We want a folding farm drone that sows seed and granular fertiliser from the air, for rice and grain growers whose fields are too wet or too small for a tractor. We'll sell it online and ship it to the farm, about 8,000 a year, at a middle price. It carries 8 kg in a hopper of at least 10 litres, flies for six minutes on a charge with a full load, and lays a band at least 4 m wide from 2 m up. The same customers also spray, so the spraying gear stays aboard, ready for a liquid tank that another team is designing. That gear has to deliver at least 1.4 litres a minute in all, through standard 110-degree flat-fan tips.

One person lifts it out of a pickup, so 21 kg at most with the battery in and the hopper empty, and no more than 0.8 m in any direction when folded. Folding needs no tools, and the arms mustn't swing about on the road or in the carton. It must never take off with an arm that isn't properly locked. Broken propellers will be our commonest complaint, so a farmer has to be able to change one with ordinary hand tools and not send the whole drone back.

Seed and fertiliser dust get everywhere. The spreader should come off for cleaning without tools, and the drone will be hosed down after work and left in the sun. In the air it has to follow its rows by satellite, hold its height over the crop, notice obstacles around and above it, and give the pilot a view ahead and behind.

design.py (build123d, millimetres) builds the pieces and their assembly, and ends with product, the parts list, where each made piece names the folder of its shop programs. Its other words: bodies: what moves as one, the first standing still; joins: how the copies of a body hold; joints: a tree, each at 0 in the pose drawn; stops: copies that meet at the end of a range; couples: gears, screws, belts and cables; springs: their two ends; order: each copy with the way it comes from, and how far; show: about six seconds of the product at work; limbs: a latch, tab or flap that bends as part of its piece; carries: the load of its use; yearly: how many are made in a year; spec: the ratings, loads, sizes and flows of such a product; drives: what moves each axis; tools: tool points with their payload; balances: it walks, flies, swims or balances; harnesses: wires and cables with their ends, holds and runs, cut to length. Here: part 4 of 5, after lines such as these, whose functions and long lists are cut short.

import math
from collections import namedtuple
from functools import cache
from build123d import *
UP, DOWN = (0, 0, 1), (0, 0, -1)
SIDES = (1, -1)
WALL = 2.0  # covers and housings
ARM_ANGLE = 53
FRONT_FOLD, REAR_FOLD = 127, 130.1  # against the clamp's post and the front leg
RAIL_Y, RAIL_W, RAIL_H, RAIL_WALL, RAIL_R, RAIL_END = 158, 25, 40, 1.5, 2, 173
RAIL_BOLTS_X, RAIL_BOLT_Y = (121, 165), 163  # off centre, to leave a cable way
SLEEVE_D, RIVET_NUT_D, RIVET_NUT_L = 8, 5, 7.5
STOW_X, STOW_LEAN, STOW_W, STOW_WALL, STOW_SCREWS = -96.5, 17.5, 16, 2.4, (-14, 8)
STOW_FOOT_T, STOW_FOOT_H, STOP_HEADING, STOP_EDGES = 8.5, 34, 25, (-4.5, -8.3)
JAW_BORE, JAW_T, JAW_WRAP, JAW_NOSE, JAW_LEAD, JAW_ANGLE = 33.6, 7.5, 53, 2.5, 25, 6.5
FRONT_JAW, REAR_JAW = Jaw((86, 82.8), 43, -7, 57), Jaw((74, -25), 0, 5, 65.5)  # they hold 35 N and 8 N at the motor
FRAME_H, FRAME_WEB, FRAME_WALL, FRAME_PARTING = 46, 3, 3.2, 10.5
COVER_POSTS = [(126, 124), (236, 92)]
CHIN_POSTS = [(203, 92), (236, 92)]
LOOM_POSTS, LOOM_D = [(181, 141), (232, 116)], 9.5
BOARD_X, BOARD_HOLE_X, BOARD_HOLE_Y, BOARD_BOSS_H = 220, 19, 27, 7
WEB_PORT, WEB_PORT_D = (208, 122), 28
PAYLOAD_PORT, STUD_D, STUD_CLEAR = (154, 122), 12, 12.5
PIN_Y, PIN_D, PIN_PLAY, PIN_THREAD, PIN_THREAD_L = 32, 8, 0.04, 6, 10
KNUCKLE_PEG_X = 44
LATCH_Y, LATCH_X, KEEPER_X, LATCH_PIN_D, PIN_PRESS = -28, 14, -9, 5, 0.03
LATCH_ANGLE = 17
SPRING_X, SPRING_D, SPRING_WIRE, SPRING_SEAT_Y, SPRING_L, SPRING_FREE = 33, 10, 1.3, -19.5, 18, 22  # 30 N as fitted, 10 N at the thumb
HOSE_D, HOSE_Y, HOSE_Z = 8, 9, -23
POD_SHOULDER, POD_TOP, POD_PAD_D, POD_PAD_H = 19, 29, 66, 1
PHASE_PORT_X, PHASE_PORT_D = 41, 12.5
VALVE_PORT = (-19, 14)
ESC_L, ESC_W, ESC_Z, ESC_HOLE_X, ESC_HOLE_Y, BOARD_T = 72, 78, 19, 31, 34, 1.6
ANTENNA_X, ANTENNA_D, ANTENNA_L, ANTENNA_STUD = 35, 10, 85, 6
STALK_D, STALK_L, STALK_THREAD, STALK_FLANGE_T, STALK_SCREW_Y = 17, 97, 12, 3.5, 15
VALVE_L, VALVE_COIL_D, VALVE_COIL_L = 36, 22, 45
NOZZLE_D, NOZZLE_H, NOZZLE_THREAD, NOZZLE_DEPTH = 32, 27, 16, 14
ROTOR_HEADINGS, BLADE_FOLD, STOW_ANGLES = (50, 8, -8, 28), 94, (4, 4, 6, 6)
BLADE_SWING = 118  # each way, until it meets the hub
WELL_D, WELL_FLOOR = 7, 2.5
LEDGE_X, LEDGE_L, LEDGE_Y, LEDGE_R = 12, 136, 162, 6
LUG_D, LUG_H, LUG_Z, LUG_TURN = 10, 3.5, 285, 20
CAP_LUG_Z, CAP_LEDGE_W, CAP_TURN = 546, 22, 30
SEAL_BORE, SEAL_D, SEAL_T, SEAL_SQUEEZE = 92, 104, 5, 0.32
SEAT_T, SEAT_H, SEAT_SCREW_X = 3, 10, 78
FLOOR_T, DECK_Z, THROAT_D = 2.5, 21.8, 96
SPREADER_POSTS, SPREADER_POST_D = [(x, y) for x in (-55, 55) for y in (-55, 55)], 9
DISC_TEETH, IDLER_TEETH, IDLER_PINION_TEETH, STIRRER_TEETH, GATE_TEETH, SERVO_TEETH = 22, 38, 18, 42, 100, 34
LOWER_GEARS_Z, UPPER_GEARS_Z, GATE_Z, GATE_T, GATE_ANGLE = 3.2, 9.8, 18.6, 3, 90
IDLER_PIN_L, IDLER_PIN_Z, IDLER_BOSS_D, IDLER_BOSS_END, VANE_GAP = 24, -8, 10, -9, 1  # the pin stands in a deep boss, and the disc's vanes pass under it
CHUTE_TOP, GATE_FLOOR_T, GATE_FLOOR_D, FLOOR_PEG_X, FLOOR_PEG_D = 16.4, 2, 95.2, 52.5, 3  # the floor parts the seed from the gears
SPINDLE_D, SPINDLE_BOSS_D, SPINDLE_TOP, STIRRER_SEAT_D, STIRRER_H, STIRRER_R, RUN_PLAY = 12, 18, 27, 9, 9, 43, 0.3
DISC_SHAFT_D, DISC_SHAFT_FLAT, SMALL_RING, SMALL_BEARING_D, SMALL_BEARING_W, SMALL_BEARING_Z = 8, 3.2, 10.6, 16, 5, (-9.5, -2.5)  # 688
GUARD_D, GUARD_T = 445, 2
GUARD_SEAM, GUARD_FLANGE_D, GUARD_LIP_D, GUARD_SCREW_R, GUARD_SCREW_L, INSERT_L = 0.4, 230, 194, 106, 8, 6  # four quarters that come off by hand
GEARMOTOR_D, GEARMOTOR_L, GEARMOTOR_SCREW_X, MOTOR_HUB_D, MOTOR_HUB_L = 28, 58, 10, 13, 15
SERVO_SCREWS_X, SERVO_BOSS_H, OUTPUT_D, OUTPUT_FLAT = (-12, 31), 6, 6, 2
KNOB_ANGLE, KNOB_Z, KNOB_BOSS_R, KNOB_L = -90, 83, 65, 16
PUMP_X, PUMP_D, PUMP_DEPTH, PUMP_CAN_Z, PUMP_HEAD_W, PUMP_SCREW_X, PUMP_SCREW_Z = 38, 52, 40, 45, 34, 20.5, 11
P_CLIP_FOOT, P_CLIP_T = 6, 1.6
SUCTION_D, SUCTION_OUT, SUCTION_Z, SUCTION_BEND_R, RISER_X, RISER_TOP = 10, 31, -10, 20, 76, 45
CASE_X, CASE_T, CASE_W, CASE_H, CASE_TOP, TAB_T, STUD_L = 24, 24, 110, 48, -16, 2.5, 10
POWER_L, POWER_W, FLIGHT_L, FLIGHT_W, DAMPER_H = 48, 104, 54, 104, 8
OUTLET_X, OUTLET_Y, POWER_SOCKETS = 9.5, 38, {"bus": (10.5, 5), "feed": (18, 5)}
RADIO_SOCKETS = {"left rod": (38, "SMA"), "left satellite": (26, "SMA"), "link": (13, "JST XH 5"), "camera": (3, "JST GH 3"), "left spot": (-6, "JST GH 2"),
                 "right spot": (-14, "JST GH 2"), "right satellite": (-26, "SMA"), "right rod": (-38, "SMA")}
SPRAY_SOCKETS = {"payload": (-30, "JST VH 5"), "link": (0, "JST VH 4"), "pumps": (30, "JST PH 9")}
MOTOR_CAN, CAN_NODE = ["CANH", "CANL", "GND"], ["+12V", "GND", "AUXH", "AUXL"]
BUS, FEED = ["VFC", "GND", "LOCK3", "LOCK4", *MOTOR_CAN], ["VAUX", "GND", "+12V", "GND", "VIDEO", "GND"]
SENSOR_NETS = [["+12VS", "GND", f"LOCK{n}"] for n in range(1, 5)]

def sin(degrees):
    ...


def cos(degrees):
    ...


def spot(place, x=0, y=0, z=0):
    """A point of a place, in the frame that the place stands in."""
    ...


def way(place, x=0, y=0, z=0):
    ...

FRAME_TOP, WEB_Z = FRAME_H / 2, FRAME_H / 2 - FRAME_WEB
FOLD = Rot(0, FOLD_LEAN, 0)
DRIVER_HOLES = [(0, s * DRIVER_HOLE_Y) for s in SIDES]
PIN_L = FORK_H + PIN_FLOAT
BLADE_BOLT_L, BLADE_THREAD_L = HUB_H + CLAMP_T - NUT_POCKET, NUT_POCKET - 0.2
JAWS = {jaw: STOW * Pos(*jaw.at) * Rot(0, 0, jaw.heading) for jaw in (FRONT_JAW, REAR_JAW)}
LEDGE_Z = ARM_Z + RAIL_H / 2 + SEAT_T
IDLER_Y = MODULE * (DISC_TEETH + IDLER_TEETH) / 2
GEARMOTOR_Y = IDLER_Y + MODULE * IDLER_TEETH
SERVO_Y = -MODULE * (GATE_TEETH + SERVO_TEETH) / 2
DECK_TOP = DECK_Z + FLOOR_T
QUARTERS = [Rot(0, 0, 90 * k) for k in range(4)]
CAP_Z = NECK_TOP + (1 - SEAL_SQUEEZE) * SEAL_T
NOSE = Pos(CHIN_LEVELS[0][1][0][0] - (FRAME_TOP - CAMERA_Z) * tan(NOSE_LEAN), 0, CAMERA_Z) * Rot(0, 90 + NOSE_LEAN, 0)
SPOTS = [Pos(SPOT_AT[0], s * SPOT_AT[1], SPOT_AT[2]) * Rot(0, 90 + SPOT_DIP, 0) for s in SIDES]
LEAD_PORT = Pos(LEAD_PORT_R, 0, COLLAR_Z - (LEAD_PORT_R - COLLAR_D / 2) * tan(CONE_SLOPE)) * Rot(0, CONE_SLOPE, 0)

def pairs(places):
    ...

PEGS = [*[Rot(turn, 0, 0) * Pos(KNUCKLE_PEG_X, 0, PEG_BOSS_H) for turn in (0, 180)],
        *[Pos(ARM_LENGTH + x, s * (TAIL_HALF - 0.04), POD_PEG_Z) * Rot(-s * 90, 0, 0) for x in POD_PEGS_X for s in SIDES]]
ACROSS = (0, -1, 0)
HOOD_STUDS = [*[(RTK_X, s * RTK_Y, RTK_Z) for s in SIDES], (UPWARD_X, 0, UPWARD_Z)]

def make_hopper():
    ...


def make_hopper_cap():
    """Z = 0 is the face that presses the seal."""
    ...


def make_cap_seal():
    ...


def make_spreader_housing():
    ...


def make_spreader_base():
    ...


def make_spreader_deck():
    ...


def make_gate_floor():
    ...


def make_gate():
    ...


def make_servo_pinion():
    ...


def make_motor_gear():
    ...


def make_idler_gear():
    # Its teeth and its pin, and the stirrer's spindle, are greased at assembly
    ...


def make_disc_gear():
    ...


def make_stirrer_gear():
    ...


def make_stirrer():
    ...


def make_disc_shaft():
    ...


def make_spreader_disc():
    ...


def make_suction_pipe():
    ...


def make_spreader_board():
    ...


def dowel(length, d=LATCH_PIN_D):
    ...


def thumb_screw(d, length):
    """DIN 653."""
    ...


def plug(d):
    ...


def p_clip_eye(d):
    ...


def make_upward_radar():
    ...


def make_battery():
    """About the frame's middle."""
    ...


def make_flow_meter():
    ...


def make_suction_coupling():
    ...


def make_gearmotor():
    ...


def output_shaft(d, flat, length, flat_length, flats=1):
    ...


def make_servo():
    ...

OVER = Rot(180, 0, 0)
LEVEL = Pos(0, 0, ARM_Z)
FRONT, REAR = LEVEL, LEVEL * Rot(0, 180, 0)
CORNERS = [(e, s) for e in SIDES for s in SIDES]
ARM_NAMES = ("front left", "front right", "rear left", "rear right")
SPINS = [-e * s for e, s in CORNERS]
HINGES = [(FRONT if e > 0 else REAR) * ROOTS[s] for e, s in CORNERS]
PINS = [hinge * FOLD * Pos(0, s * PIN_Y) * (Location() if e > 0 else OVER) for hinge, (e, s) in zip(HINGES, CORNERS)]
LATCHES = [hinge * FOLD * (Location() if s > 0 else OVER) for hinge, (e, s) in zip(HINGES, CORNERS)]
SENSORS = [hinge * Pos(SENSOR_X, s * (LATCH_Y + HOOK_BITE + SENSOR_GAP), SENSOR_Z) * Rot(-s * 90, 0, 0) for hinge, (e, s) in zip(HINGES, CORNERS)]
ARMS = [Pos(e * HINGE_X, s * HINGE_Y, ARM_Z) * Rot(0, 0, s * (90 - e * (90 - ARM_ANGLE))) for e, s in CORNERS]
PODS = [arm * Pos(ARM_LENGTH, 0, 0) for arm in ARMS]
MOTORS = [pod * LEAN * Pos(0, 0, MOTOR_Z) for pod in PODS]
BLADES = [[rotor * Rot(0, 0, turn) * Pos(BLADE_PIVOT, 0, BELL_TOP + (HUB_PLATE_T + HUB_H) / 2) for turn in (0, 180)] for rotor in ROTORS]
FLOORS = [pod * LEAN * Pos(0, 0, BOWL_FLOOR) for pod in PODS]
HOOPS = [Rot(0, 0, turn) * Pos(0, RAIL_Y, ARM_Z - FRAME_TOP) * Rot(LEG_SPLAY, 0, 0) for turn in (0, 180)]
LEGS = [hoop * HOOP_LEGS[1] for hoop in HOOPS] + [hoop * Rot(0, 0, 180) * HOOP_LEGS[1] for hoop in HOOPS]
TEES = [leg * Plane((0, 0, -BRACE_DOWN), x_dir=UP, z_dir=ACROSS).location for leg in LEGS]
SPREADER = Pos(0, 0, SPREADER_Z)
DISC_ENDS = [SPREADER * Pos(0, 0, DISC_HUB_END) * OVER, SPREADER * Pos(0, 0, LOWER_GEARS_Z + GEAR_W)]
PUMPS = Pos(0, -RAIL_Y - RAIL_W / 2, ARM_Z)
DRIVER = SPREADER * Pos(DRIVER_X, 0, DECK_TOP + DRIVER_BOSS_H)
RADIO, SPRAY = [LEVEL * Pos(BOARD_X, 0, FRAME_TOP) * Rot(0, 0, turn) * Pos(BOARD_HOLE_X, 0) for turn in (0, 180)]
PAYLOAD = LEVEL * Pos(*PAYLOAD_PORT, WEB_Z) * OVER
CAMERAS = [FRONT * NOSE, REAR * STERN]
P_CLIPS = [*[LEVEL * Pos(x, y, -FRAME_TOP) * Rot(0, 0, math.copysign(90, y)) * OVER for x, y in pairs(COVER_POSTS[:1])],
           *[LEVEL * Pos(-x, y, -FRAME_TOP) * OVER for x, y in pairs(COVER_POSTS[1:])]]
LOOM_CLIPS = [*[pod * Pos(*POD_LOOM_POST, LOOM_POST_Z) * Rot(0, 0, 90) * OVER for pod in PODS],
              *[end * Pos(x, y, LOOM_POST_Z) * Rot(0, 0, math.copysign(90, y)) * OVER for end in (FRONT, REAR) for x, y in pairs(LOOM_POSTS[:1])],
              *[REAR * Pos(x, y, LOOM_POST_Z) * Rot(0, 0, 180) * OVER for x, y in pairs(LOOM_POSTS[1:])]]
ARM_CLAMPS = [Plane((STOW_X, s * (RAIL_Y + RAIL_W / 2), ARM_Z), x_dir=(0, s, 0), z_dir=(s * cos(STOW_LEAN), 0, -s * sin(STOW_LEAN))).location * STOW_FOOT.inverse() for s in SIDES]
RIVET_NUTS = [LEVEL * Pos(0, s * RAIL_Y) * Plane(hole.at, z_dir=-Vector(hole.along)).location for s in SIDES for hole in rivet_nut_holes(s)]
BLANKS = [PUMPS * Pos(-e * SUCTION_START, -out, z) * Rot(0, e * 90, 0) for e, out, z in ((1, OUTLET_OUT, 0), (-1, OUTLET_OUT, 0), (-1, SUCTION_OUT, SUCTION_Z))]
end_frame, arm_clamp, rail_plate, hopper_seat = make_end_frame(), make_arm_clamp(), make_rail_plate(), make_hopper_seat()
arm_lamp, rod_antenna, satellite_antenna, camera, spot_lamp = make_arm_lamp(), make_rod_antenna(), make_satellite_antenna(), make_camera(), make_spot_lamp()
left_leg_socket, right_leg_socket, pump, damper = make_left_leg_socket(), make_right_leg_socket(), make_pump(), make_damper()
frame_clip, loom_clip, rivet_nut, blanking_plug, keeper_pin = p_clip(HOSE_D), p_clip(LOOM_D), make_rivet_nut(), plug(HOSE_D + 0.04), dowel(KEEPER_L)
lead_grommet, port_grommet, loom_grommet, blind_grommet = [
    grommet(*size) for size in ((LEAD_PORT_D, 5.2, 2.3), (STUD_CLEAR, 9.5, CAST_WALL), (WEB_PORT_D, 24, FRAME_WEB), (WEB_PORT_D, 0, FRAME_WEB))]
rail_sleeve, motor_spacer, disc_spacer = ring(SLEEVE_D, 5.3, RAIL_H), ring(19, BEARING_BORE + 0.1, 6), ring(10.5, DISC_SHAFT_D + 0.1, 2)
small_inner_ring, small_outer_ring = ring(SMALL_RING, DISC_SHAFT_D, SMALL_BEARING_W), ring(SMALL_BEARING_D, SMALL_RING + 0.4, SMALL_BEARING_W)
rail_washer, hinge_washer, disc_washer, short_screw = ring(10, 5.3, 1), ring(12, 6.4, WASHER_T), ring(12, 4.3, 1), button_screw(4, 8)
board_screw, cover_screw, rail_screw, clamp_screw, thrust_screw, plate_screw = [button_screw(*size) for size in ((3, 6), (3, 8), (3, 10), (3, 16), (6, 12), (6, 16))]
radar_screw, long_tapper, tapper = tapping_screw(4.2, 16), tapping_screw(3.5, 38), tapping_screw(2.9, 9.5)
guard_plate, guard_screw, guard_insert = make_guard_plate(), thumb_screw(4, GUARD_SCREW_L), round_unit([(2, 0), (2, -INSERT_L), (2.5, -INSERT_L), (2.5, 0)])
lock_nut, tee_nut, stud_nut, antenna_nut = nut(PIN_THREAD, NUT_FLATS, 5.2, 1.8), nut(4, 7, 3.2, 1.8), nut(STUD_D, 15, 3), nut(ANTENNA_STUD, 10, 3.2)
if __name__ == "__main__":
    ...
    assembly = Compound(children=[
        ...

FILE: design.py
        *[LEVEL * Pos(e * x, y, FRAME_TOP + WELL_FLOOR) * cover_screw for e in SIDES for x, y in pairs(COVER_POSTS)],  # Cover screw
        *[LEVEL * Pos(x, y, -FRAME_TOP - WELL_FLOOR) * OVER * cover_screw for x, y in pairs(CHIN_POSTS)],  # Cover screw
        *[LEVEL * Pos(place) * satellite_antenna for place in HOOD_STUDS[:2]],  # Satellite antenna
        LEVEL * Pos(HOOD_STUDS[2]) * make_upward_radar(),  # Upward radar-1
        *[place * camera for place in CAMERAS],  # Camera
        *[LEVEL * place * spot_lamp for place in SPOTS],  # Spot lamp
        *[LEVEL * Pos(place) * Pos(0, 0, -WALL) * OVER * stud_nut for place in HOOD_STUDS],  # Stud nut
        *[place * Pos(0, 0, -wall) * OVER * stud_nut for place, wall in zip((*CAMERAS, PAYLOAD), (WALL, 2.85, FRAME_WEB))],  # Stud nut
        LEVEL * make_battery(),  # Battery-1

        *[PUMPS * Pos(s * PUMP_X, 0) * pump for s in SIDES],  # Pump
        *[PUMPS * Pos(a * PUMP_X + b * PUMP_SCREW_X, -TAB_T, PUMP_SCREW_Z) * Rot(90, 0, 0) * rail_screw for a in SIDES for b in SIDES],  # Pump screw
        *[place * blanking_plug for place in BLANKS[:2]],  # Blanking plug
        BLANKS[2] * plug(1.1 * (SUCTION_D - 2)),  # Pipe plug-1
        PUMPS * make_flow_meter(),  # Flow meter-1
        PUMPS * Pos(0, -SUCTION_OUT, SUCTION_Z) * make_suction_pipe(),  # Suction pipe-1
        PUMPS * Pos(RISER_X, -SUCTION_OUT, RISER_TOP) * make_suction_coupling(),  # Suction coupling-1
        *[place * frame_clip for place in P_CLIPS],  # P clip
        *[place * Pos(0, 0, P_CLIP_T) * cover_screw for place in P_CLIPS],  # Clip screw
        *[place * loom_clip for place in LOOM_CLIPS],  # Loom clip
        *[place * Pos(0, 0, P_CLIP_T) * cover_screw for place in LOOM_CLIPS],  # Loom screw
        *[place * lead_grommet for place in (*[floor * Pos(*VALVE_PORT) * OVER for floor in FLOORS], SPREADER * LEAD_PORT)],  # Lead grommet
        *[place * port_grommet for place in (*[motor * Pos(PHASE_PORT_X, 0, -POD_PAD_H) for motor in MOTORS], LEVEL * Pos(PAYLOAD_PORT[0], -PAYLOAD_PORT[1], FRAME_TOP - 0.2))],  # Port grommet
        *[FRONT * Pos(x, y, FRAME_TOP) * loom_grommet for x, y in pairs([WEB_PORT])],  # Loom grommet
        *[REAR * Pos(x, y, FRAME_TOP) * blind_grommet for x, y in pairs([WEB_PORT])],  # Blind grommet

        *[Pos(LEDGE_X, s * RAIL_Y, LEDGE_Z - SEAT_T) * Rot(0, 0, 90 - s * 90) * hopper_seat for s in SIDES],  # Hopper seat
        *[Pos(LEDGE_X + a * SEAT_SCREW_X, s * RAIL_BOLT_Y, LEDGE_Z) * rail_screw for s in SIDES for a in SIDES],  # Seat screw
        Location() * make_hopper(),  # Hopper-1
        Pos(0, 0, CAP_Z - SEAL_T) * make_cap_seal(),  # Cap seal-1
        Pos(0, 0, CAP_Z) * make_hopper_cap(),  # Hopper cap-1
        SPREADER * make_spreader_housing(),  # Spreader housing-1
        SPREADER * Rot(0, 0, KNOB_ANGLE) * Pos(KNOB_BOSS_R, 0, KNOB_Z) * Rot(0, 90, 0) * thumb_screw(5, KNOB_L),  # Lock knob-1
        SPREADER * make_spreader_base(),  # Spreader base-1
        SPREADER * make_spreader_deck(),  # Spreader deck-1

        *[SPREADER * quarter * Pos(0, 0, FLOOR_T) * guard_plate for quarter in QUARTERS],  # Guard plate
        *[SPREADER * quarter * Pos(GUARD_SCREW_R, 0, FLOOR_T) * guard_insert for quarter in QUARTERS],  # Guard insert
        *[SPREADER * quarter * Pos(GUARD_SCREW_R, 0, FLOOR_T + GUARD_T) * guard_screw for quarter in QUARTERS],  # Guard screw
        *[SPREADER * Pos(x, y) * OVER * long_tapper for x, y in SPREADER_POSTS],  # Housing screw
        SPREADER * Pos(0, 0, CHUTE_TOP) * make_gate_floor(),  # Gate floor-1
        SPREADER * Pos(0, 0, GATE_Z) * make_gate(),  # Gate-1
        SPREADER * Pos(0, SERVO_Y, GATE_Z) * make_servo_pinion(),  # Servo pinion-1
        SPREADER * Pos(0, SERVO_Y, DECK_TOP) * make_servo(),  # Gate servo-1
        SPREADER * Pos(0, SERVO_Y, DECK_TOP) * output_shaft(OUTPUT_D, OUTPUT_FLAT, DECK_TOP - GATE_Z + 3, GATE_T + 3, flats=2),  # Servo output-1
        *[SPREADER * Pos(x, SERVO_Y, DECK_TOP + SERVO_BOSS_H + 3) * tapper for x in SERVO_SCREWS_X],  # Servo screw
        SPREADER * Pos(0, GEARMOTOR_Y, DECK_TOP) * make_gearmotor(),  # Gearmotor-1
        SPREADER * Pos(0, GEARMOTOR_Y, DECK_TOP) * output_shaft(DISC_SHAFT_D, DISC_SHAFT_FLAT, DECK_TOP - LOWER_GEARS_Z, MOTOR_HUB_L),  # Gearmotor output-1
        *[SPREADER * Pos(s * GEARMOTOR_SCREW_X, GEARMOTOR_Y, DECK_Z) * OVER * board_screw for s in SIDES],  # Gearmotor screw
        SPREADER * Pos(0, GEARMOTOR_Y, LOWER_GEARS_Z) * make_motor_gear(),  # Motor gear-1
        SPREADER * Pos(0, IDLER_Y, LOWER_GEARS_Z) * make_idler_gear(),  # Idler gear-1
        SPREADER * Pos(0, IDLER_Y, IDLER_PIN_Z) * dowel(IDLER_PIN_L),  # Idler pin-1
        SPREADER * Pos(0, 0, LOWER_GEARS_Z) * make_disc_gear(),  # Disc gear-1
        SPREADER * Pos(0, 0, UPPER_GEARS_Z) * make_stirrer_gear(),  # Stirrer gear-1
        SPREADER * Pos(0, 0, SPINDLE_TOP) * make_stirrer(),  # Stirrer-1
        SPREADER * Pos(0, 0, SPINDLE_TOP + STIRRER_H) * tapper,  # Stirrer screw-1
        SPREADER * make_disc_shaft(),  # Disc shaft-1
        *[SPREADER * Pos(0, 0, z) * small_outer_ring for z in SMALL_BEARING_Z],  # Disc bearing outer
        *[SPREADER * Pos(0, 0, z) * small_inner_ring for z in SMALL_BEARING_Z],  # Disc bearing inner
        SPREADER * Pos(0, 0, SMALL_BEARING_Z[0] + SMALL_BEARING_W) * disc_spacer,  # Disc spacer-1
        SPREADER * make_spreader_disc(),  # Spreader disc-1
        *[end * disc_washer for end in DISC_ENDS],  # Disc washer
        *[end * Pos(0, 0, 1) * short_screw for end in DISC_ENDS],  # Disc screw
        DRIVER * make_spreader_board(),  # Spreader board-1
        *[DRIVER * Pos(x, y, BOARD_T) * tapper for x, y in DRIVER_HOLES],  # Driver screw
    ])


# Pieces

def made(name, material, finish, **more):
    return {name: {"folder": name.lower().replace(" ", "_"), "material": material, "finish": finish, **more}}


def unit(name, finish, material, grams, *threads):
    return {"bought": name, "finish": finish, "material": material, "grams": grams, **({"threads": list(threads)} if threads else {})}


def thread(male, d, pitch, z0, z1, x=0, y=0):
    return {"male": male, "d": d, "pitch": pitch, "from": [x, y, z0], "to": [x, y, z1]}


CAST, NYLON, ACETAL, SHEET, STAINLESS = "aluminium A380", "PA6-GF30", "acetal (POM)", "aluminium 5052-H32", "stainless steel 304"
BLACK_METAL, BLACK, DARK, GREY, WHITE = "#26282b paint", "#202124 plastic", "#35383d plastic", "#7d8287 plastic", "#ecebe4 plastic"
STUD_THREAD = thread(True, STUD_D, 1, 0, -STUD_L)
MOTOR_KIT = "frameless outrunner motor kit 10010, 84 rpm/V, 52 V 2500 W"
GEARMOTOR = "geared brushless DC motor 28 mm, PWM speed input, 12 V 70 W, 470 rpm, 1.1 N m"
SERVO = "waterproof servo 35 x 15, 270 degrees, 12 V, 0.6 N m"
PIECES = {
    **made("End frame", CAST, BLACK_METAL), **made("Left rail", "aluminium 6063-T6", BLACK_METAL), **made("Right rail", "aluminium 6063-T6", BLACK_METAL),
    **made("Rail plate", SHEET, BLACK_METAL), **made("Arm clamp", ACETAL, BLACK),  # the clamp in a UV-stabilised black grade
    **made("Skid hoop", "aluminium 6061-T6", BLACK_METAL), **made("Skid foot", "rubber EPDM", "black rubber"), **made("Brace", "aluminium 6061-T6", BLACK_METAL),
    **made("Brace tee", NYLON, BLACK), **made("Left leg socket", CAST, BLACK_METAL), **made("Right leg socket", CAST, BLACK_METAL), **made("Radar saddle", NYLON, BLACK),
    **made("Left knuckle", CAST, BLACK_METAL), **made("Right knuckle", CAST, BLACK_METAL), **made("Latch lever", "stainless steel 420", BLACK_METAL),
    **made("Hinge pin", STAINLESS, "stainless steel", threads=[thread(True, PIN_THREAD, 1, -PIN_L - 1, -PIN_L - PIN_THREAD_L)]), **made("Latch spring", STAINLESS, "stainless steel"),
    **made("Arm tube", "aluminium 6061-T6", BLACK_METAL),
    **made("Hose clip", "rubber EPDM", "black rubber"), **made("Motor mount", CAST, BLACK_METAL), **made("Pod cover", NYLON, BLACK),
    **made("Nozzle stalk", NYLON, BLACK), **made("Nozzle cap", ACETAL, "#b8352e plastic"),
    **made("Motor base", CAST, BLACK_METAL), **made("Motor bell", CAST, BLACK_METAL), **made("Motor shaft", "stainless steel 303", "stainless steel"),
    **made("Propeller hub", CAST, BLACK_METAL), **made("Clamp plate", SHEET, BLACK_METAL),
    **made("CW blade", NYLON, DARK), **made("CCW blade", NYLON, DARK),
    **made("Blade bolt", STAINLESS, "stainless steel", threads=[thread(True, PIN_THREAD, 1, -BLADE_BOLT_L - 1, -BLADE_BOLT_L - BLADE_THREAD_L)]),
    **made("Hood", "ASA", GREY), **made("Chin", "ASA", GREY), **made("Rear cover", "PC-ABS V0", DARK),
    **made("Hopper", "HDPE", WHITE), **made("Hopper cap", "PP", "#3b3835 plastic"), **made("Hopper seat", ACETAL, BLACK),
    **made("Cap seal", "foam", "black rubber"), **made("Cover gasket", "foam", "black rubber"), **made("Connector gasket", "foam", "black rubber"),  # closed-cell EPDM foam
    **made("Spreader housing", NYLON, BLACK), **made("Spreader base", NYLON, BLACK), **made("Spreader deck", NYLON, BLACK), **made("Guard plate", "PP", BLACK),
    **made("Gate floor", NYLON, BLACK), **made("Gate", ACETAL, WHITE), **made("Servo pinion", "PA6", WHITE), **made("Motor gear", ACETAL, WHITE), **made("Idler gear", "PA6", WHITE),
    **made("Disc gear", ACETAL, WHITE), **made("Stirrer gear", ACETAL, WHITE), **made("Stirrer", NYLON, BLACK),
    **made("Disc shaft", "stainless steel 303", "stainless steel"), **made("Spreader disc", "PA6", BLACK), **made("Suction pipe", "stainless steel 316", BLACK_METAL),
    **made("Speed controller", "FR4", "green"), **made("Power board", "FR4", "green"), **made("Flight controller", "FR4", "green"), **made("Spreader board", "FR4", "green"),
    **{name: {"bought": f"{size} A2{'' if name == 'Tee bolt' or 'TAPPING' in size else ' with thread-locking patch'}", "finish": "stainless steel"} for name, size in {
        "Rail bolt": "ISO4762 M5x55", "Peg screw": "ISO7380 M4x8", "Tee bolt": "ISO4762 M4x35", "Radar screw": "TAPPING 4.2x16", "Leg bolt": "ISO4762 M4x30",
        "Hub screw": "ISO4762 M4x30", "Motor screw": "ISO4762 M4x10", "Thrust screw": "ISO7380 M6x12", "Disc screw": "ISO7380 M4x8", "Plate screw": "ISO7380 M6x16",
        "Pod screw": "ISO7380 M3x8", "Cover screw": "ISO7380 M3x8", "Module screw": "ISO7380 M3x8", "Clip screw": "ISO7380 M3x8", "Loom screw": "ISO7380 M3x8",
        "Controller screw": "ISO7380 M3x6", "Board screw": "ISO7380 M3x6", "Gearmotor screw": "ISO7380 M3x6",
        "Pump screw": "ISO7380 M3x10", "Seat screw": "ISO7380 M3x10", "Clamp screw": "ISO7380 M3x16", "Connector screw": "ISO4762 M3x25",
        "Stalk screw": "TAPPING 2.9x9.5", "Servo screw": "TAPPING 2.9x9.5", "Stirrer screw": "TAPPING 2.9x9.5",
        "Saddle screw": "TAPPING 2.9x13", "Driver screw": "TAPPING 2.9x9.5", "Housing screw": "TAPPING 3.5x38"}.items()},
    **{name: {"bought": size, "finish": "stainless steel", "material": STAINLESS} for name, size in {
        "Tee nut": "ISO10511 M4", "Hinge nut": "ISO7040 M6", "Wave washer": "DIN137 M8", "Antenna nut": "ISO4035 M6",
        "Latch pin": "ISO2338 5x20", "Rail washer": "ISO7089 M5", "Hinge washer": "ISO7089 M6"}.items()},
    **{f"{name} bearing {race}": {"bought": f"BEARING {number}"} for name, number in (("Motor", 6902), ("Disc", 688)) for race in ("outer", "inner")},
    "Keeper pin": unit("hardened dowel pin ISO 8734 C1, 5 x 30", "stainless steel", "stainless steel 420", 4.6),
    "Idler pin": unit("dowel pin 5 x 24, knurled at one end", "stainless steel", STAINLESS, 3.7),
    "Rivet nut": unit("flush blind rivet nut M3", "stainless steel", STAINLESS, 0.7, thread(False, 3, 0.5, -3, -RIVET_NUT_L)),
    "Rail sleeve": unit("spacer sleeve 8 x 5.3 x 40", "aluminium", "aluminium 6061-T6", 3),
    "Rail pin": unit("coiled spring pin ISO 8750, 4 x 45", "stainless steel", STAINLESS, 3),
    "Motor spacer": unit("bearing spacer ring 15 x 19 x 6", "stainless steel", STAINLESS, 5),
    "Disc spacer": unit("bearing spacer ring 8 x 10.5 x 2", "stainless steel", STAINLESS, 0.6),
    "Hinge bush": unit("flanged PTFE-lined bronze bush 8 x 10 x 10, 250 MPa", "brass", "phosphor bronze", 3),
    "Thrust washer": unit("washer DIN 9021 M6", "stainless steel", STAINLESS, 2.8),
    "Disc washer": unit("washer DIN 9021 M4", "stainless steel", STAINLESS, 0.8),
    "Blade washer": unit("PTFE-faced steel thrust washer 8 x 22 x 0.5", "stainless steel", STAINLESS, 1.1),
    "Shoulder washer": unit("hardened shim washer 6 x 10 x 1.5", "stainless steel", "stainless steel 420", 0.6),
    "Blade nut": unit("hexagon nut ISO 4032 M6 with thread-locking patch", "stainless steel", STAINLESS, 2.4, thread(False, PIN_THREAD, 1, 0, 5.2)),
    "Stud nut": unit("panel nut M12 x 1", "stainless steel", STAINLESS, 2, thread(False, STUD_D, 1, 0, 3)),
    "Lock knob": unit("knurled thumb screw DIN 653 M5 x 16 with thread-locking patch", "stainless steel", STAINLESS, 12, thread(True, 5, 0.8, 0, -KNOB_L)),
    "Guard screw": unit("knurled thumb screw DIN 653 M4 x 8 with thread-locking patch", BLACK_METAL, STAINLESS, 6, thread(True, 4, 0.7, 0, -GUARD_SCREW_L)),
    "Guard insert": {"bought": "INSERT M4x6"},
    "Lead grommet": unit("rubber grommet 8 x 5", "black rubber", "rubber EPDM", 0.3),
    "Port grommet": unit("rubber grommet 12.5 x 9.5", "black rubber", "rubber EPDM", 0.5),  # the gaps between its leads are filled with silicone
    "Loom grommet": unit("rubber grommet 28 x 24", "black rubber", "rubber EPDM", 1.5),
    "Blind grommet": unit("blind rubber grommet 28", "black rubber", "rubber EPDM", 3),
    "Pipe plug": unit("ribbed rubber plug for 8 mm bore", "black rubber", "rubber EPDM", 0.7),
    "Blanking plug": unit("push-in blanking plug 8 mm with O-ring", BLACK, ACETAL, 0.7),
    "P clip": unit("nylon P-clip 8 mm", BLACK, "PA6", 0.5),
    "Loom clip": unit("nylon P-clip 9.5 mm", BLACK, "PA6", 0.6),
    "Arm strap": unit("rubber strap 14 x 2 x 150 with eye and button, 35 N when stretched by half", "black rubber", "rubber EPDM", 5),
    "Damper": unit("vibration damper bobbin 8 x 8 M3", "#b0402a plastic", "silicone", 1.5, thread(True, 3, 0.5, 0, -5), thread(False, 3, 0.5, DAMPER_H, DAMPER_H - 5.5)),  # with brass ends
    "Thermal pad": unit("self-adhesive insulating thermal gap pad 40 x 7 x 1.5, 6 W/m K", "#8fb0c8 plastic", "silicone", 1.3),
    "Stator": unit(MOTOR_KIT, "copper", "copper", 300),  # wound on steel laminations
    "Magnet ring": unit(MOTOR_KIT, "blackened steel", "mild steel S235", 90),  # lined with neodymium magnets
    "Latch sensor": unit("inductive proximity sensor 6.5 x 10, 12 V, NPN normally open, range 4 mm", "stainless steel", STAINLESS, 2),
    "Red lamp": unit("sealed LED position lamp, red, 12 V 0.5 W", "#d2403a plastic", "PC", 8),
    "Green lamp": unit("sealed LED position lamp, green, 12 V 0.5 W", "#35c060 plastic", "PC", 8),
    "Rod antenna": unit("dipole antenna 2.4 GHz with M6 stud", BLACK, "TPE", 9, thread(True, ANTENNA_STUD, 1, 0, 8)),
    "Hose elbow": unit("swivel push-in elbow 8 mm, M12 x 1 with O-ring", BLACK, ACETAL, 6, thread(True, STALK_THREAD, 1, 0, -8)),
    "Solenoid valve": unit("solenoid nozzle valve 12 V 3 W with O-ring and tip gasket", BLACK, NYLON, 42, thread(True, STALK_THREAD, 1, 0, 8), thread(True, NOZZLE_THREAD, 1, 1 - VALVE_L, -VALVE_L - 6.5)),
    "Spray tip": unit("flat-fan spray tip 110-01", "#d0602a plastic", ACETAL, 2),
    "Pump": unit("brushless diaphragm pump 12 V 15 W, 1.2 L/min", DARK, NYLON, 190),
    "Flow meter": unit("two-channel electromagnetic flow meter 12 V", BLACK, NYLON, 60),
    "Suction coupling": unit("self-sealing suction coupling for 10 mm pipe", BLACK, ACETAL, 12),
    "Radar": unit("omnidirectional radar 24 GHz, 12 V 12 W", DARK, "PC", 400),
    "Upward radar": unit("upward radar 24 GHz, 12 V 4 W", "#4b5058 plastic", "PC", 70, STUD_THREAD),
    "Satellite antenna": unit("multi-band RTK helix antenna", GREY, "ASA", 45, STUD_THREAD),
    "Camera": unit("sealed pilot camera with lamps, 12 V 3 W", BLACK, "PC", 30, STUD_THREAD),
    "Spot lamp": unit("sealed LED spot lamp 20 mm, 12 V 2 W", BLACK_METAL, "aluminium 6061-T6", 14),
    "Radio module": unit("sealed radio, video and RTK receiver module, 12 V 8 W, outputs current-limited", BLACK_METAL, CAST, 160),
    "Spray module": unit("sealed pump and payload control module, 52 V to 12 V 90 W, CAN terminated, outputs current-limited", BLACK_METAL, CAST, 170),
    "Payload socket": unit("M12 T-coded 4-pin power panel socket, 12 A", "stainless steel", "brass C360", 16, STUD_THREAD),
    "Battery": unit("lithium flight battery 14S 51.8 V 9.5 Ah with CAN management board, protection, thermistor, precharge, power switch and floating socket", DARK, "PC-ABS V0", 3800),
    "Battery connector": unit("flange-mounted blade battery connector 80 V 120 A with two data contacts", BLACK, "PBT-GF30 V0", 62),
    "Gearmotor": unit(GEARMOTOR, "zinc steel", "mild steel S235", 135, *[thread(False, 3, 0.5, 0, 5, s * GEARMOTOR_SCREW_X) for s in SIDES]),
    "Gearmotor output": unit(GEARMOTOR, "stainless steel", STAINLESS, 5),
    "Gate servo": unit(SERVO, BLACK, NYLON, 32),
    "Servo output": unit(SERVO, "stainless steel", STAINLESS, 3)}


# Bodies, joints and joins

def copies(name, count, index=0):
    """The index-th set of so many copies."""
    return [f"{name}-{index * count + k + 1}" for k in range(count)]


def knuckle_of(i):
    return f"{('Left', 'Right')[i % 2]} knuckle-{i // 2 + 1}"


def blade_of(i, k):
    return f"{'CCW' if SPINS[i] > 0 else 'CW'} blade-{i // 2 * 2 + k + 1}"


def lamp_of(i):
    return f"{('Red', 'Green')[i // 2]} lamp-{i % 2 + 1}"


def stowed(i):
    """Latch held open by the thumb, and both blades laid back along the arm, a little away from the body."""
    (e, s), arm = CORNERS[i], ARM_NAMES[i]
    rotor = 90 + e * s * STOW_ANGLES[i] - ROTOR_HEADINGS[i] + s * (90 - e * (90 - ARM_ANGLE))
    return {f"{arm} rotor": rotor, f"{arm} blade 1": BLADE_FOLD, f"{arm} blade 2": -BLADE_FOLD, f"{arm} latch": LATCH_ANGLE}


def hinge_joint(name, on, place, sense=1, **more):
    return {"name": name, "type": "hinge", "on": on, "moves": name, "at": spot(place), "axis": way(place, z=sense), **more}


BODIES = {
    "frame": ["End frame-1"],
    "disc": ["Spreader disc-1", "Disc shaft-1", "Disc gear-1", "Disc spacer-1", *copies("Disc washer", 2), *copies("Disc screw", 2), *copies("Disc bearing inner", 2)],
    "idler": ["Idler gear-1"], "gearmotor": ["Gearmotor output-1", "Motor gear-1"], "stirrer": ["Stirrer gear-1", "Stirrer-1", "Stirrer screw-1"],
    "gate": ["Gate-1"], "servo": ["Servo output-1", "Servo pinion-1"]}
JOINTS = [
    hinge_joint("disc", "frame", SPREADER), hinge_joint("idler", "frame", SPREADER * Pos(0, IDLER_Y, LOWER_GEARS_Z)),
    hinge_joint("gearmotor", "frame", SPREADER * Pos(0, GEARMOTOR_Y, DECK_TOP)), hinge_joint("stirrer", "frame", SPREADER * Pos(0, 0, DECK_TOP)),
    hinge_joint("gate", "frame", SPREADER * Pos(0, 0, GATE_Z), range=[0, GATE_ANGLE]), hinge_joint("servo", "frame", SPREADER * Pos(0, SERVO_Y, DECK_TOP))]
COUPLES = [
    {"follows": "idler", "drive": "disc", "ratio": -DISC_TEETH / IDLER_TEETH, "between": ["Idler gear-1", "Disc gear-1"]},
    {"follows": "gearmotor", "drive": "idler", "ratio": -1, "between": ["Motor gear-1", "Idler gear-1"]},
    {"follows": "stirrer", "drive": "idler", "ratio": -IDLER_PINION_TEETH / STIRRER_TEETH, "between": ["Stirrer gear-1", "Idler gear-1"]},
    {"follows": "servo", "drive": "gate", "ratio": -GATE_TEETH / SERVO_TEETH, "between": ["Servo pinion-1", "Gate-1"]}]
DRIVES = [
    {"joint": "disc", "by": ["Gearmotor-1", "Gearmotor output-1"], "rated": 0.58, "peak": 0.9, "speed": 4800},  # the disc takes 0.25 of it and the stirrer 0.27
    {"joint": "gate", "by": ["Gate servo-1", "Servo output-1"], "rated": 0.8, "peak": 1.6, "speed": 100}]
PLUGS = [*copies("Blanking plug", 2), "Pipe plug-1"]
JOINS = [
    *[[f"Skid foot-{k + 1}", f"Skid hoop-{k // 2 + 1}", "press"] for k in range(4)],
    *[[f"Arm strap-{k + 1}", f"Skid hoop-{k + 1}", "press"] for k in range(2)],
    *[[sleeve, f"{('Left', 'Right')[i % 2]} rail-1", "glue"] for i in range(4) for sleeve in copies("Rail sleeve", 2, i)],
    *[[f"Rail pin-{i + 1}", piece, "press"] for i in range(4) for piece in (f"End frame-{i // 2 + 1}", f"{('Left', 'Right')[i % 2]} rail-1", f"Rail plate-{i + 1}")],
    *[[lamp, "Chin-1", "glue"] for lamp in copies("Spot lamp", 2)],
    # push-in ports, each with its O-ring and grab ring
    *[[piece, pump, "press"] for piece in ("Flow meter-1", "Suction pipe-1") for pump in copies("Pump", 2)], ["Suction coupling-1", "Suction pipe-1", "press"],
    *[[copy, port, "press"] for copy, port in zip(PLUGS, ("Pump-1", "Pump-2", "Suction pipe-1"))],
    *[[f"Rivet nut-{k + 1}", "Left rail-1" if place.position.Y > 0 else "Right rail-1", "crimp"] for k, place in enumerate(RIVET_NUTS)],  # upset behind the wall
    *[["Hopper-1", seat, "snap"] for seat in copies("Hopper seat", 2)],
    ["Hopper cap-1", "Hopper-1", "snap"], ["Cap seal-1", "Hopper cap-1", "press"], ["Cover gasket-1", "End frame-2", "glue"], ["Connector gasket-1", "Rear cover-1", "glue"],
    ["Battery connector-1", "Power board-1", "solder"], ["Battery-1", "End frame-2", "snap"], ["Idler pin-1", "Spreader base-1", "press"],
    *[[ring_, "Spreader base-1", "press"] for ring_ in copies("Disc bearing outer", 2)],
    *[[insert, "Spreader base-1", "press"] for insert in copies("Guard insert", 4)],
    ["Motor gear-1", "Gearmotor output-1", "press"], ["Servo pinion-1", "Servo output-1", "press"]]
HOOK_BOXES = {FRONT_JAW: [[-57, STOP_EDGES[0] + 0.5, -1], [45, 28, STOW_W + 1]], REAR_JAW: [[-104, -98, -1], [-10, -42, STOW_W + 1]]}
FINGERS = [{"name": f"{arm} hook", "of": f"Arm clamp-{i % 2 + 1}", "box": HOOK_BOXES[jaw], "range": [0, JAW_ANGLE],
            "at": spot(ARM_CLAMPS[i % 2] * JAWS[jaw], 2 - jaw.length, (JAW_BORE + JAW_T) / 2, STOW_W / 2), "axis": way(ARM_CLAMPS[i % 2], z=1)}
           for i, (arm, jaw) in enumerate(zip(ARM_NAMES, (FRONT_JAW, FRONT_JAW, REAR_JAW, REAR_JAW)))]
STOPS, SPRINGS = [], []

for i, arm in enumerate(ARM_NAMES):
    n, frame_copy, fold, rotor, latch = i + 1, f"End frame-{i // 2 + 1}", f"{arm} arm", f"{arm} rotor", f"{arm} latch"
    BODIES[fold] = [knuckle_of(i), lamp_of(i), *[copy for name, count in (
        ("Hinge pin", 1), ("Hinge washer", 1), ("Hinge nut", 1), ("Latch pin", 1), ("Latch spring", 1), ("Arm tube", 1), ("Peg screw", 6), ("Hose clip", 1), ("Motor mount", 1), ("Pod cover", 1),
        ("Pod screw", 4), ("Speed controller", 1), ("Controller screw", 4), ("Thermal pad", 1), ("Loom clip", 1), ("Loom screw", 1), ("Port grommet", 1), ("Lead grommet", 1),
        ("Nozzle stalk", 1), ("Stalk screw", 2), ("Hose elbow", 1), ("Solenoid valve", 1),
        ("Nozzle cap", 1), ("Spray tip", 1), ("Motor base", 1), ("Motor screw", 4), ("Stator", 1), ("Motor bearing outer", 2), ("Rod antenna", i < 2), ("Antenna nut", i < 2))
        for copy in copies(name, count, i)]]
    BODIES[latch] = [f"Latch lever-{n}"]
    BODIES[rotor] = [copy for name, count in (
        ("Motor bell", 1), ("Magnet ring", 1), ("Motor shaft", 1), ("Motor bearing inner", 2), ("Motor spacer", 1), ("Thrust washer", 1), ("Thrust screw", 1), ("Propeller hub", 1), ("Clamp plate", 1),
        ("Hub screw", 4), ("Blade washer", 4), ("Wave washer", 2), ("Blade bolt", 2), ("Shoulder washer", 2), ("Blade nut", 2)) for copy in copies(name, count, i)]
    first = {**({**stowed(i + 2), f"{ARM_NAMES[i + 2]} arm": REAR_FOLD} if i < 2 else {}), f"{arm} hook": JAW_ANGLE}  # the passing tube lifts the hook
    folded, meeting = (FRONT_FOLD, [f"Arm tube-{n}", f"Arm clamp-{n}"]) if i < 2 else (REAR_FOLD, [f"Pod cover-{n}", f"Skid hoop-{n - 2}"])
    JOINTS += [
        hinge_joint(fold, "frame", PINS[i], -SPINS[i], range=[0, folded], after={**stowed(i), **first}, holds_by=[f"Arm clamp-{i % 2 + 1}", f"Arm tube-{n}"]),
        hinge_joint(latch, fold, LATCHES[i] * Pos(LATCH_X, LATCH_Y), range=[0, LATCH_ANGLE]), hinge_joint(rotor, fold, MOTORS[i])]
    for k, place in enumerate(BLADES[i]):
        BODIES[f"{arm} blade {k + 1}"] = [blade_of(i, k)]
        JOINTS.append(hinge_joint(f"{arm} blade {k + 1}", rotor, place, range=[-BLADE_SWING, BLADE_SWING], holds_by=[f"Blade washer-{4 * i + 2 * k + 2}", blade_of(i, k)]))
    DRIVES.append({"joint": rotor, "by": [f"Stator-{n}", f"Magnet ring-{n}"], "rated": 3.6, "peak": 6, "speed": 19800})
    STOPS += [{"joint": fold, "at": 0, "between": [knuckle_of(i), frame_copy]}, {"joint": fold, "at": folded, "between": meeting},
              {"joint": latch, "at": 0, "between": [f"Latch lever-{n}", f"Keeper pin-{n}"]}]
    SPRINGS.append({"copy": f"Latch spring-{n}", "from": [fold, spot(LATCHES[i], SPRING_X, SPRING_SEAT_Y)], "to": [latch, spot(LATCHES[i], SPRING_X, SPRING_SEAT_Y - SPRING_L)]})
    JOINS += [
        *[[copy, frame_copy, "press"] for copy in (*copies("Hinge bush", 2, i), f"Keeper pin-{n}")], [f"Latch sensor-{n}", frame_copy, "glue"],
        [f"Thermal pad-{n}", f"Motor mount-{n}", "glue"],
        [f"Latch pin-{n}", knuckle_of(i), "press"], [f"Arm tube-{n}", knuckle_of(i), "glue"], [f"Arm tube-{n}", f"Motor mount-{n}", "glue"],
        [f"Hose clip-{n}", f"Arm tube-{n}", "press"], [lamp_of(i), f"Pod cover-{n}", "glue"], [f"Stator-{n}", f"Motor base-{n}", "glue"],
        [f"Magnet ring-{n}", f"Motor bell-{n}", "glue"], [f"Motor shaft-{n}", f"Motor bell-{n}", "press"],
        *[[copy, f"Motor base-{n}", "press"] for copy in copies("Motor bearing outer", 2, i)]]


# Order of assembly

def put(what, direction=None, travel=30, **more):
    return {"put": [what] if isinstance(what, str) else what, **({"from": direction, "travel": travel} if direction else {}), **more}


def group(name, steps, direction=None, travel=30, **more):
    return [{"group": name, "steps": steps}, put(f"@{name}", direction, travel, **more)]


def rail_steps(h):
    name = f"{('Left', 'Right')[h]} rail"
    nuts = [put(f"Rivet nut-{k + 1}", way(place, z=1)) for k, place in enumerate(RIVET_NUTS) if SIDES[h] * place.position.Y > 0]
    return group(name.lower(), [put(f"{name}-1"), *nuts, put([*copies("Rail sleeve", 2, h), *copies("Rail sleeve", 2, h + 2)], UP, 50)], UP, 50)


def skid_steps(h):
    hoop, steps = f"Skid hoop-{h + 1}", []
    for k, socket, s in ((h, f"Left leg socket-{h + 1}", 1), (h + 2, f"Right leg socket-{h + 1}", -1)):
        strap = [] if k % 3 else [put(f"Arm strap-{h + 1}", way(LEGS[k], z=1), 190)]  # on the front leg only
        steps += [put(f"Brace tee-{k + 1}", way(LEGS[k], z=1), 230), *strap, put(socket, way(LEGS[k], z=1), 60), put(f"Leg bolt-{k + 1}", way(LEGS[k], y=s), 40)]
    return group(f"skid {h + 1}", [put(hoop), put(copies("Skid foot", 2, h), along=hoop), *steps], DOWN, 40)


def arm_steps(i):
    n, arm, knuckle, latch = i + 1, ARM_NAMES[i], knuckle_of(i), LATCHES[i]
    up, down, out, back = way(MOTORS[i], z=1), way(MOTORS[i], z=-1), way(ARMS[i], 1), way(ARMS[i], -1)
    bearings = [[f"Motor bearing {ring_}-{2 * i + k}" for ring_ in ("outer", "inner")] for k in (1, 2)]
    bell = group(f"{arm} bell", [put(f"Motor bell-{n}"), put(f"Magnet ring-{n}", down), put(f"Motor shaft-{n}", up, 40)], up, 40)
    motor = group(f"{arm} motor", [put(f"Motor base-{n}"), put(bearings[0], down), put(f"Motor spacer-{n}", up), put(bearings[1], up), put(f"Stator-{n}", up), *bell,
                                   put(f"Thrust washer-{n}", down), put(f"Thrust screw-{n}", down)], up)
    return [
        put(f"Hinge bush-{2 * i + 1}", way(PINS[i], z=1)), put(f"Hinge bush-{2 * i + 2}", way(PINS[i], z=-1)), put(f"Latch sensor-{n}", path=[way(SENSORS[i], z=15), way(HINGES[i], z=-50)]),
        *group(arm, [
            put(f"Arm tube-{n}"), put(f"Hose clip-{n}", back, 200), put(knuckle, back, 60), put(f"Motor mount-{n}", out, 90),
            *[put(copy, way(ARMS[i] * peg, z=1)) for copy, peg in zip(copies("Peg screw", 6, i), PEGS)],
            put(f"Latch spring-{n}", way(latch, y=-1)), put(f"Latch lever-{n}", way(latch, y=-1)), put(f"Latch pin-{n}", way(latch, z=1)),
            put(f"Port grommet-{n}", up), *motor, put(copies("Motor screw", 4, i), down, 50), put(f"Thermal pad-{n}", DOWN, 50), put(f"Speed controller-{n}", DOWN, 50),
            put(copies("Controller screw", 4, i), DOWN, 50)], way(HINGES[i] * FOLD, 1), 40),
        put(f"Hinge pin-{n}", way(PINS[i], z=1), 60), *[put(f"Hinge {name}-{n}", way(PINS[i], z=-1)) for name in ("washer", "nut")], put(f"Keeper pin-{n}", way(HINGES[i] * FOLD, z=1))]


def pod_steps(i):
    n, up, down = i + 1, way(MOTORS[i], z=1), way(MOTORS[i], z=-1)
    antenna = [put(f"Rod antenna-{n}", down), put(f"Antenna nut-{n}", up, 45)] if i < 2 else []
    return [*group(f"{ARM_NAMES[i]} nozzle", [
        put(f"Pod cover-{n}"), put(f"Lead grommet-{n}", down), put(f"Nozzle stalk-{n}", down), put(copies("Stalk screw", 2, i), down, 110), put(f"Hose elbow-{n}", up, 55), *antenna,
        put(f"Solenoid valve-{n}", down), put(f"Spray tip-{n}", down), put(f"Nozzle cap-{n}", down, 40), put(lamp_of(i), way(ARMS[i], -1))], DOWN, 50),
        put(copies("Pod screw", 4, i), DOWN, 50)]


def propeller_steps(i):
    n, up, washers = i + 1, way(MOTORS[i], z=1), copies("Blade washer", 4, i)
    return [*group(f"{ARM_NAMES[i]} propeller", [
        put(f"Propeller hub-{n}"), put(copies("Wave washer", 2, i), up), put(washers[::2], up), put([blade_of(i, k) for k in (0, 1)], up), put(washers[1::2], up), put(f"Clamp plate-{n}", up),
        *[put(copies(name, 2, i), way(MOTORS[i], z=-1)) for name in ("Shoulder washer", "Blade nut")], put(copies("Blade bolt", 2, i), up)], up), put(copies("Hub screw", 4, i), up)]


AHEAD, ASTERN = (1, 0, 0), (-1, 0, 0)
SPREADER_STEPS = [
    put("Spreader base-1"), put(copies("Guard insert", 4), UP), put(["Disc bearing outer-1", "Disc bearing inner-1"], DOWN), put("Disc spacer-1", UP),
    put(["Disc bearing outer-2", "Disc bearing inner-2"], UP), put("Disc shaft-1", DOWN, 40),
    *[put(copy, UP) for copy in ("Disc gear-1", "Disc washer-2", "Disc screw-2", "Idler pin-1", "Idler gear-1", "Stirrer gear-1", "Gate floor-1")],
    *group("deck", [
        put("Spreader deck-1"), put(["Gearmotor-1", "Gearmotor output-1"], UP), put(copies("Gearmotor screw", 2), DOWN), put("Gate-1", DOWN), put("Motor gear-1", DOWN),
        put(["Gate servo-1", "Servo output-1"], UP), put(copies("Servo screw", 2), UP), put("Servo pinion-1", DOWN), put("Spreader board-1", UP), put(copies("Driver screw", 2), UP)], UP, 40),
    put("Stirrer-1", UP), put("Stirrer screw-1", UP, 50),
    *group("housing", [put("Spreader housing-1"), put("Lead grommet-5", way(LEAD_PORT, z=1))], UP, 80),
    put(copies("Housing screw", 4), DOWN, 45), put("Spreader disc-1", DOWN), put("Disc washer-1", DOWN), put("Disc screw-1", DOWN)]
ORDER = [
    put("End frame-2"), *rail_steps(0), *rail_steps(1), put(copies("Rail plate", 2, 1), UP), put(copies("Rail pin", 2, 1), UP, 50), put(copies("Plate screw", 2, 1), UP),
    put("End frame-1", UP, 50), put(copies("Rail plate", 2), DOWN), put(copies("Rail pin", 2), UP, 50), put(copies("Plate screw", 2), DOWN),
    *skid_steps(0), *skid_steps(1), put(copies("Rail washer", 8), UP), put(copies("Rail bolt", 8), UP, 60), put(copies("Hopper seat", 2), UP), put(copies("Seat screw", 4), UP),
    *[step for k, s in enumerate(SIDES) for step in (put(f"Arm clamp-{k + 1}", (0, s, 0)), put(copies("Clamp screw", 2, k), path=[(0, 20 * s, 0), (40, 0, 0), (0, 100 * s, 0)]))],
    put([*copies("Loom grommet", 2), "Port grommet-5"], UP), put(copies("Blind grommet", 2), DOWN),
    *[step for i in range(4) for step in arm_steps(i)],
    put("Power board-1", UP, 50), put("Battery connector-1", UP, 50), put(copies("Connector screw", 4), UP, 70),
    put("Camera-2", way(CAMERAS[1], z=1)), put("Stud nut-5", path=[way(CAMERAS[1], z=-8), (0, 0, 50)]),
    put("Payload socket-1", DOWN, 60), put("Stud nut-6", UP), put(["Radio module-1", "Spray module-1"], UP, 70), put(copies("Module screw", 4), UP),
    put(copies("Damper", 4), UP), put("Flight controller-1", UP), put(copies("Board screw", 4), UP),
    put(copies("Loom clip", 4), path=[(0, 0, -15), (4, 0, 0), (0, 0, -40)]), put(copies("Loom screw", 4), DOWN, 50),
    *[step for k, e in enumerate(SIDES, 2) for step in (put(copies("Loom clip", 2, k), path=[(0, 0, -5 * e), (14 * e, 0, 0), (0, 0, -40 * e)]), put(copies("Loom screw", 2, k), (0, 0, -e), 50))],
    *[put(copies(name, 2, 4), UP, 50) for name in ("Loom clip", "Loom screw")],
    *group("pumps", [put("Flow meter-1"), put("Pump-1", AHEAD), put("Pump-2", ASTERN), put("Suction pipe-1", AHEAD, 120), put("Suction coupling-1", UP, 40),
                     *[put(copy, way(place, z=1), 10) for copy, place in zip(PLUGS, BLANKS)]], ACROSS),
    put(copies("Pump screw", 4), ACROSS, 55), put(copies("P clip", 4), DOWN), put(copies("Clip screw", 4), DOWN),
    *[step for i in range(4) for step in pod_steps(i)],
    *group("chin", [put("Chin-1"), put("Camera-1", way(NOSE, z=1)), put("Stud nut-4", path=[way(NOSE, z=-15), (0, 0, 50)]),
                    *[put(f"Spot lamp-{k + 1}", way(place, z=1)) for k, place in enumerate(SPOTS)]], DOWN, 80),
    put(copies("Cover screw", 4, 2), DOWN, 70),
    *group("radar brace", [put("Brace-2"), put("Radar saddle-1", UP), put("Saddle screw-1", UP)], way(HOOPS[1], z=-1), 40), put("Brace-1", way(HOOPS[0], z=-1), 40),
    *[step for k, tee in enumerate(TEES) for step in (put(copies("Tee bolt", 2, k), way(tee, z=1), 40), put(copies("Tee nut", 2, k), way(tee, z=-1), 15))],
    put("Radar-1", path=[(0, 0, -5), (0, -90, 0)]), put(copies("Radar screw", 4), DOWN, 30), put("Hopper-1", UP, 120),
    *group("spreader", SPREADER_STEPS, turn={"at": spot(SPREADER), "axis": UP, "angle": -LUG_TURN}, path=[(0, 0, -65), (450, 0, 0)]), put("Lock knob-1", ACROSS),
    *[put(f"Guard plate-{k + 1}", way(quarter, 1), 250) for k, quarter in enumerate(QUARTERS)],
    *[put(f"Guard screw-{k + 1}", path=[(0, 0, 12), way(quarter, 200)]) for k, quarter in enumerate(QUARTERS)],
    *group("hood", [put("Hood-1"), put([*copies("Satellite antenna", 2), "Upward radar-1"], UP), put(copies("Stud nut", 3), DOWN, 60)], UP, 60),
    put("Cover gasket-1", UP, 50), put("Rear cover-1", UP, 50), put(copies("Cover screw", 8), UP, 70), put("Connector gasket-1", UP),
    *[step for i in range(4) for step in propeller_steps(i)],
    *group("cap", [put("Hopper cap-1"), put("Cap seal-1", DOWN)], turn={"at": spot(SPREADER), "axis": UP, "angle": CAP_TURN}, path=[(0, 0, 40)]),
    put("Battery-1", UP, 180)]


# VBAT 51.8 V, 60 A hovering: battery (its button and management board cut all power) > power board > XT60, 25 A each at the rated torque > speed controllers > stators, 32 A
# +12V of each speed controller: its gate drivers and processor; +12VN, from a second, fused converter: position lamp and nozzle valve
# VFC 51.8 V, fused at 1 A: power board > the flight controller's own converter, which feeds nothing outside that board
# VAUX 51.8 V, fused at 3 A: power board > spray module > 12 V, 7.5 A for pumps and flow meter, or for payload socket > spreader board > gearmotor and servo
# +12V of the power board, 3 A, with a fuse to each branch: +12VR radar, +12VU upward radar, +12VT radio with front camera and spot lamps, +12VS latch sensors and rear camera
# CANH, CANL, 500 kbit/s in screened twisted pairs: flight controller, speed controllers and the battery's management board
# AUXH, AUXL, a second CAN bus: flight controller, radars, spray module and spreader board
# LOCK1 to LOCK4: each latch sensor pulls its own line low while its hook is home, so a broken wire reads as an open latch
# No plug that carries 52 V fits a 12 V socket.

def on_board(board, ref, **more):
    return {"board": board, "ref": ref, **more}


def end_on(copy, by, place, at, out, **more):
    return {"on": copy, "by": by, "at": spot(place, *at), "out": way(place, *out), **more}


def on_radio(socket):
    y, kind = RADIO_SOCKETS[socket]
    return end_on("Radio module-1", kind, RADIO, (CASE_X, y, CASE_TOP), UP, row=AHEAD, keyed="label")


def on_spray(socket):
    y, kind = SPRAY_SOCKETS[socket]
    return end_on("Spray module-1", kind, SPRAY, (CASE_X, y, CASE_TOP), UP, row=AHEAD, fitted_in_place=True)


def tied(copy, place, at, along):
    return {"tie": copy, "at": spot(place, *at), "along": way(place, *along)}


def clipped(copy, place, at, along):
    return {"by": copy, "at": spot(place, *at), "along": way(place, *along)}


def in_loom_clip(k):
    return clipped(f"Loom clip-{k + 1}", LOOM_CLIPS[k], p_clip_eye(LOOM_D), ACROSS)


def in_p_clip(k):
    return clipped(f"P clip-{k + 1}", P_CLIPS[k], p_clip_eye(HOSE_D), ACROSS)


def taped(copy, at):
    return {"by": "tape", "on": copy, "at": spot(LEVEL, *at), "along": ACROSS}


def led(place, *points):
    return [spot(place, *point) for point in points]


NET_COLOURS = {"VFC": "orange", "VAUX": "orange", "+12": "red", "CANH": "yellow", "CANL": "green", "AUXH": "white", "AUXL": "blue"}


def colour_of(net):
    return NET_COLOURS.get(net) or NET_COLOURS.get(net[:3], "black")


def wires(first, second, nets, size, amps, first_pin=1):
    """Pin for pin."""
    return [[net, f"{first}.{first_pin + k}", f"{second}.{k + 1}", f"{size} {colour_of(net)}", 0.05 if net in SIGNALS else amps] for k, net in enumerate(nets)]


def lead(name, after, ends, run, nets, size, amps, cover=None, **more):
    via = ["a", *run, "b"]
    return {"name": name, "after": after, "ends": dict(zip("ab", ends)), "runs": [{"via": via, "cover": cover} if cover else via], "wires": wires("a", "b", nets, size, amps), **more}


def coax(first, second):
    return {"kind": "coax RG178", "d": 1.8, "from": first, "to": second}

def can_pair(first, second, first_pin=1):
    cores = [[net, str(first_pin + k), str(first_pin + k), colour_of(net), 0.05] for k, net in enumerate(MOTOR_CAN)]
    return {"kind": "3x0.08 screened twisted robot cable", "d": 2.8, "from": first, "to": second, "cores": cores}


SIGNALS = ("AUXH", "AUXL", "VIDEO", "TX", "RX", "PULSE", "PWM", "PUMP1", "PUMP2", "FLOW", *[nets[2] for nets in SENSOR_NETS])
STUD_END = ((0, 0, -STUD_L), DOWN)


def arm_loom(i):
    (e, s), esc = CORNERS[i], f"Speed controller-{i + 1}"

    def inside(*points):
        return led(LEVEL, *[(x, s * y, z) for x, y, z in points])

    ends = {"power": on_board("Power board-1", f"J{2 + i}"), "can": on_board("Power board-1", f"J{6 + i}", keyed="label"), "inlet": on_board(esc, "J1"), "node": on_board(esc, "J3")}
    holds = {"fork": {"at": inside((e * 7 - BOARD_X, 92, -5))[0], "along": (0, s, 0)}, "tray": in_loom_clip(6 + i), "pod": in_loom_clip(i)}
    runs = [["power", 25, "fork"], ["can", 78, *inside((e * OUTLET_X - BOARD_X, 50, 13)), "fork"],
            ["pod", 31, "inlet"], ["pod", 40, *led(PODS[i], (-35, 6, -3)), "node"]]
    loom = {"name": f"{ARM_NAMES[i].capitalize()} loom", "after": "Board screw-4", "ends": ends, "holds": holds, "runs": runs,
            "wires": [["VBAT", "power.2", "inlet.1", "AWG12 silicone red", 25], ["GND", "power.1", "inlet.2", "AWG12 silicone black", 25]], "cables": [can_pair("can", "node")]}
    slack = led(ARMS[i], (0, 0, 0), *[(KNUCKLE_PEG_X + x, e * s * 8.5 * cos(4.5 * x), 8.5 * sin(4.5 * x)) for x in range(0, 241, 10)], (320, e * s * 8, 0), (351, e * s * 8, 0))
    if e < 0:
        runs += [["fork", 25, "tray"], {"via": ["tray", 545, *inside((-204, 152, 8)), *slack, "pod"], "cover": "braid"}]
        return loom
    ends.update(radio=on_radio(f"{ARM_NAMES[i].split()[1]} rod"), rod=end_on(f"Rod antenna-{i + 1}", "U.FL", FLOORS[i], (ANTENNA_X, 0, 8), UP, exit=way(PODS[i], y=-1)))
    holds.update(horn=in_loom_clip(4 + i), split={"at": inside((LOOM_POSTS[0][0] + 12, LOOM_POSTS[0][1] + p_clip_eye(LOOM_D)[0], 0))[0], "along": AHEAD}, web=taped("End frame-1", (216, s * 88, FRAME_TOP + 1.1)))
    runs += [*[{"via": via, "cover": "braid"} for via in (["fork", 80, *inside((-208, 130, -6)), "tray"], ["tray", 360, *inside((-165, 153.5, 0), (165, 153.5, 0)), "horn", 12, "split"],
                                                          ["split", 504, *inside((204, 165, -3)), *slack, "pod"])],
             ["split", 90, *inside((206, 150, 3), (213, 138, 12), (212, 120, 24)), "web", 105, *inside((232, 64, 32), (254, 50, 44)), "radio"],
             ["pod", 120, *led(PODS[i], (-20, -20, -8), (20, -26, -20)), "rod"]]
    loom["cables"].append(coax("radio", "rod"))
    ends.update(hub=on_board("Power board-1", "J10" if s > 0 else "J14"), flight=on_board("Flight controller-1", "J1" if s > 0 else "J8"))
    runs += [["hub", 115 - 5 * s, *inside((-205, 22, 19), (-206, 60, 12)), "fork"], ["split", 150, *inside((206, 142, 4), (204, 122, 24), (206, 85, 50), (210, 60, 58)), "flight"]]
    if s > 0:
        loom["wires"] += wires("hub", "flight", BUS[:4], "AWG26", 0.1)
        loom["cables"].append(can_pair("hub", "flight", 5))
    else:
        loom["wires"] += [[*wire[:4], amps] for wire, amps in zip(wires("hub", "flight", FEED, "AWG24", 0), (2, 2, 2.7, 2.7, 0.05, 0.05))]
    return loom
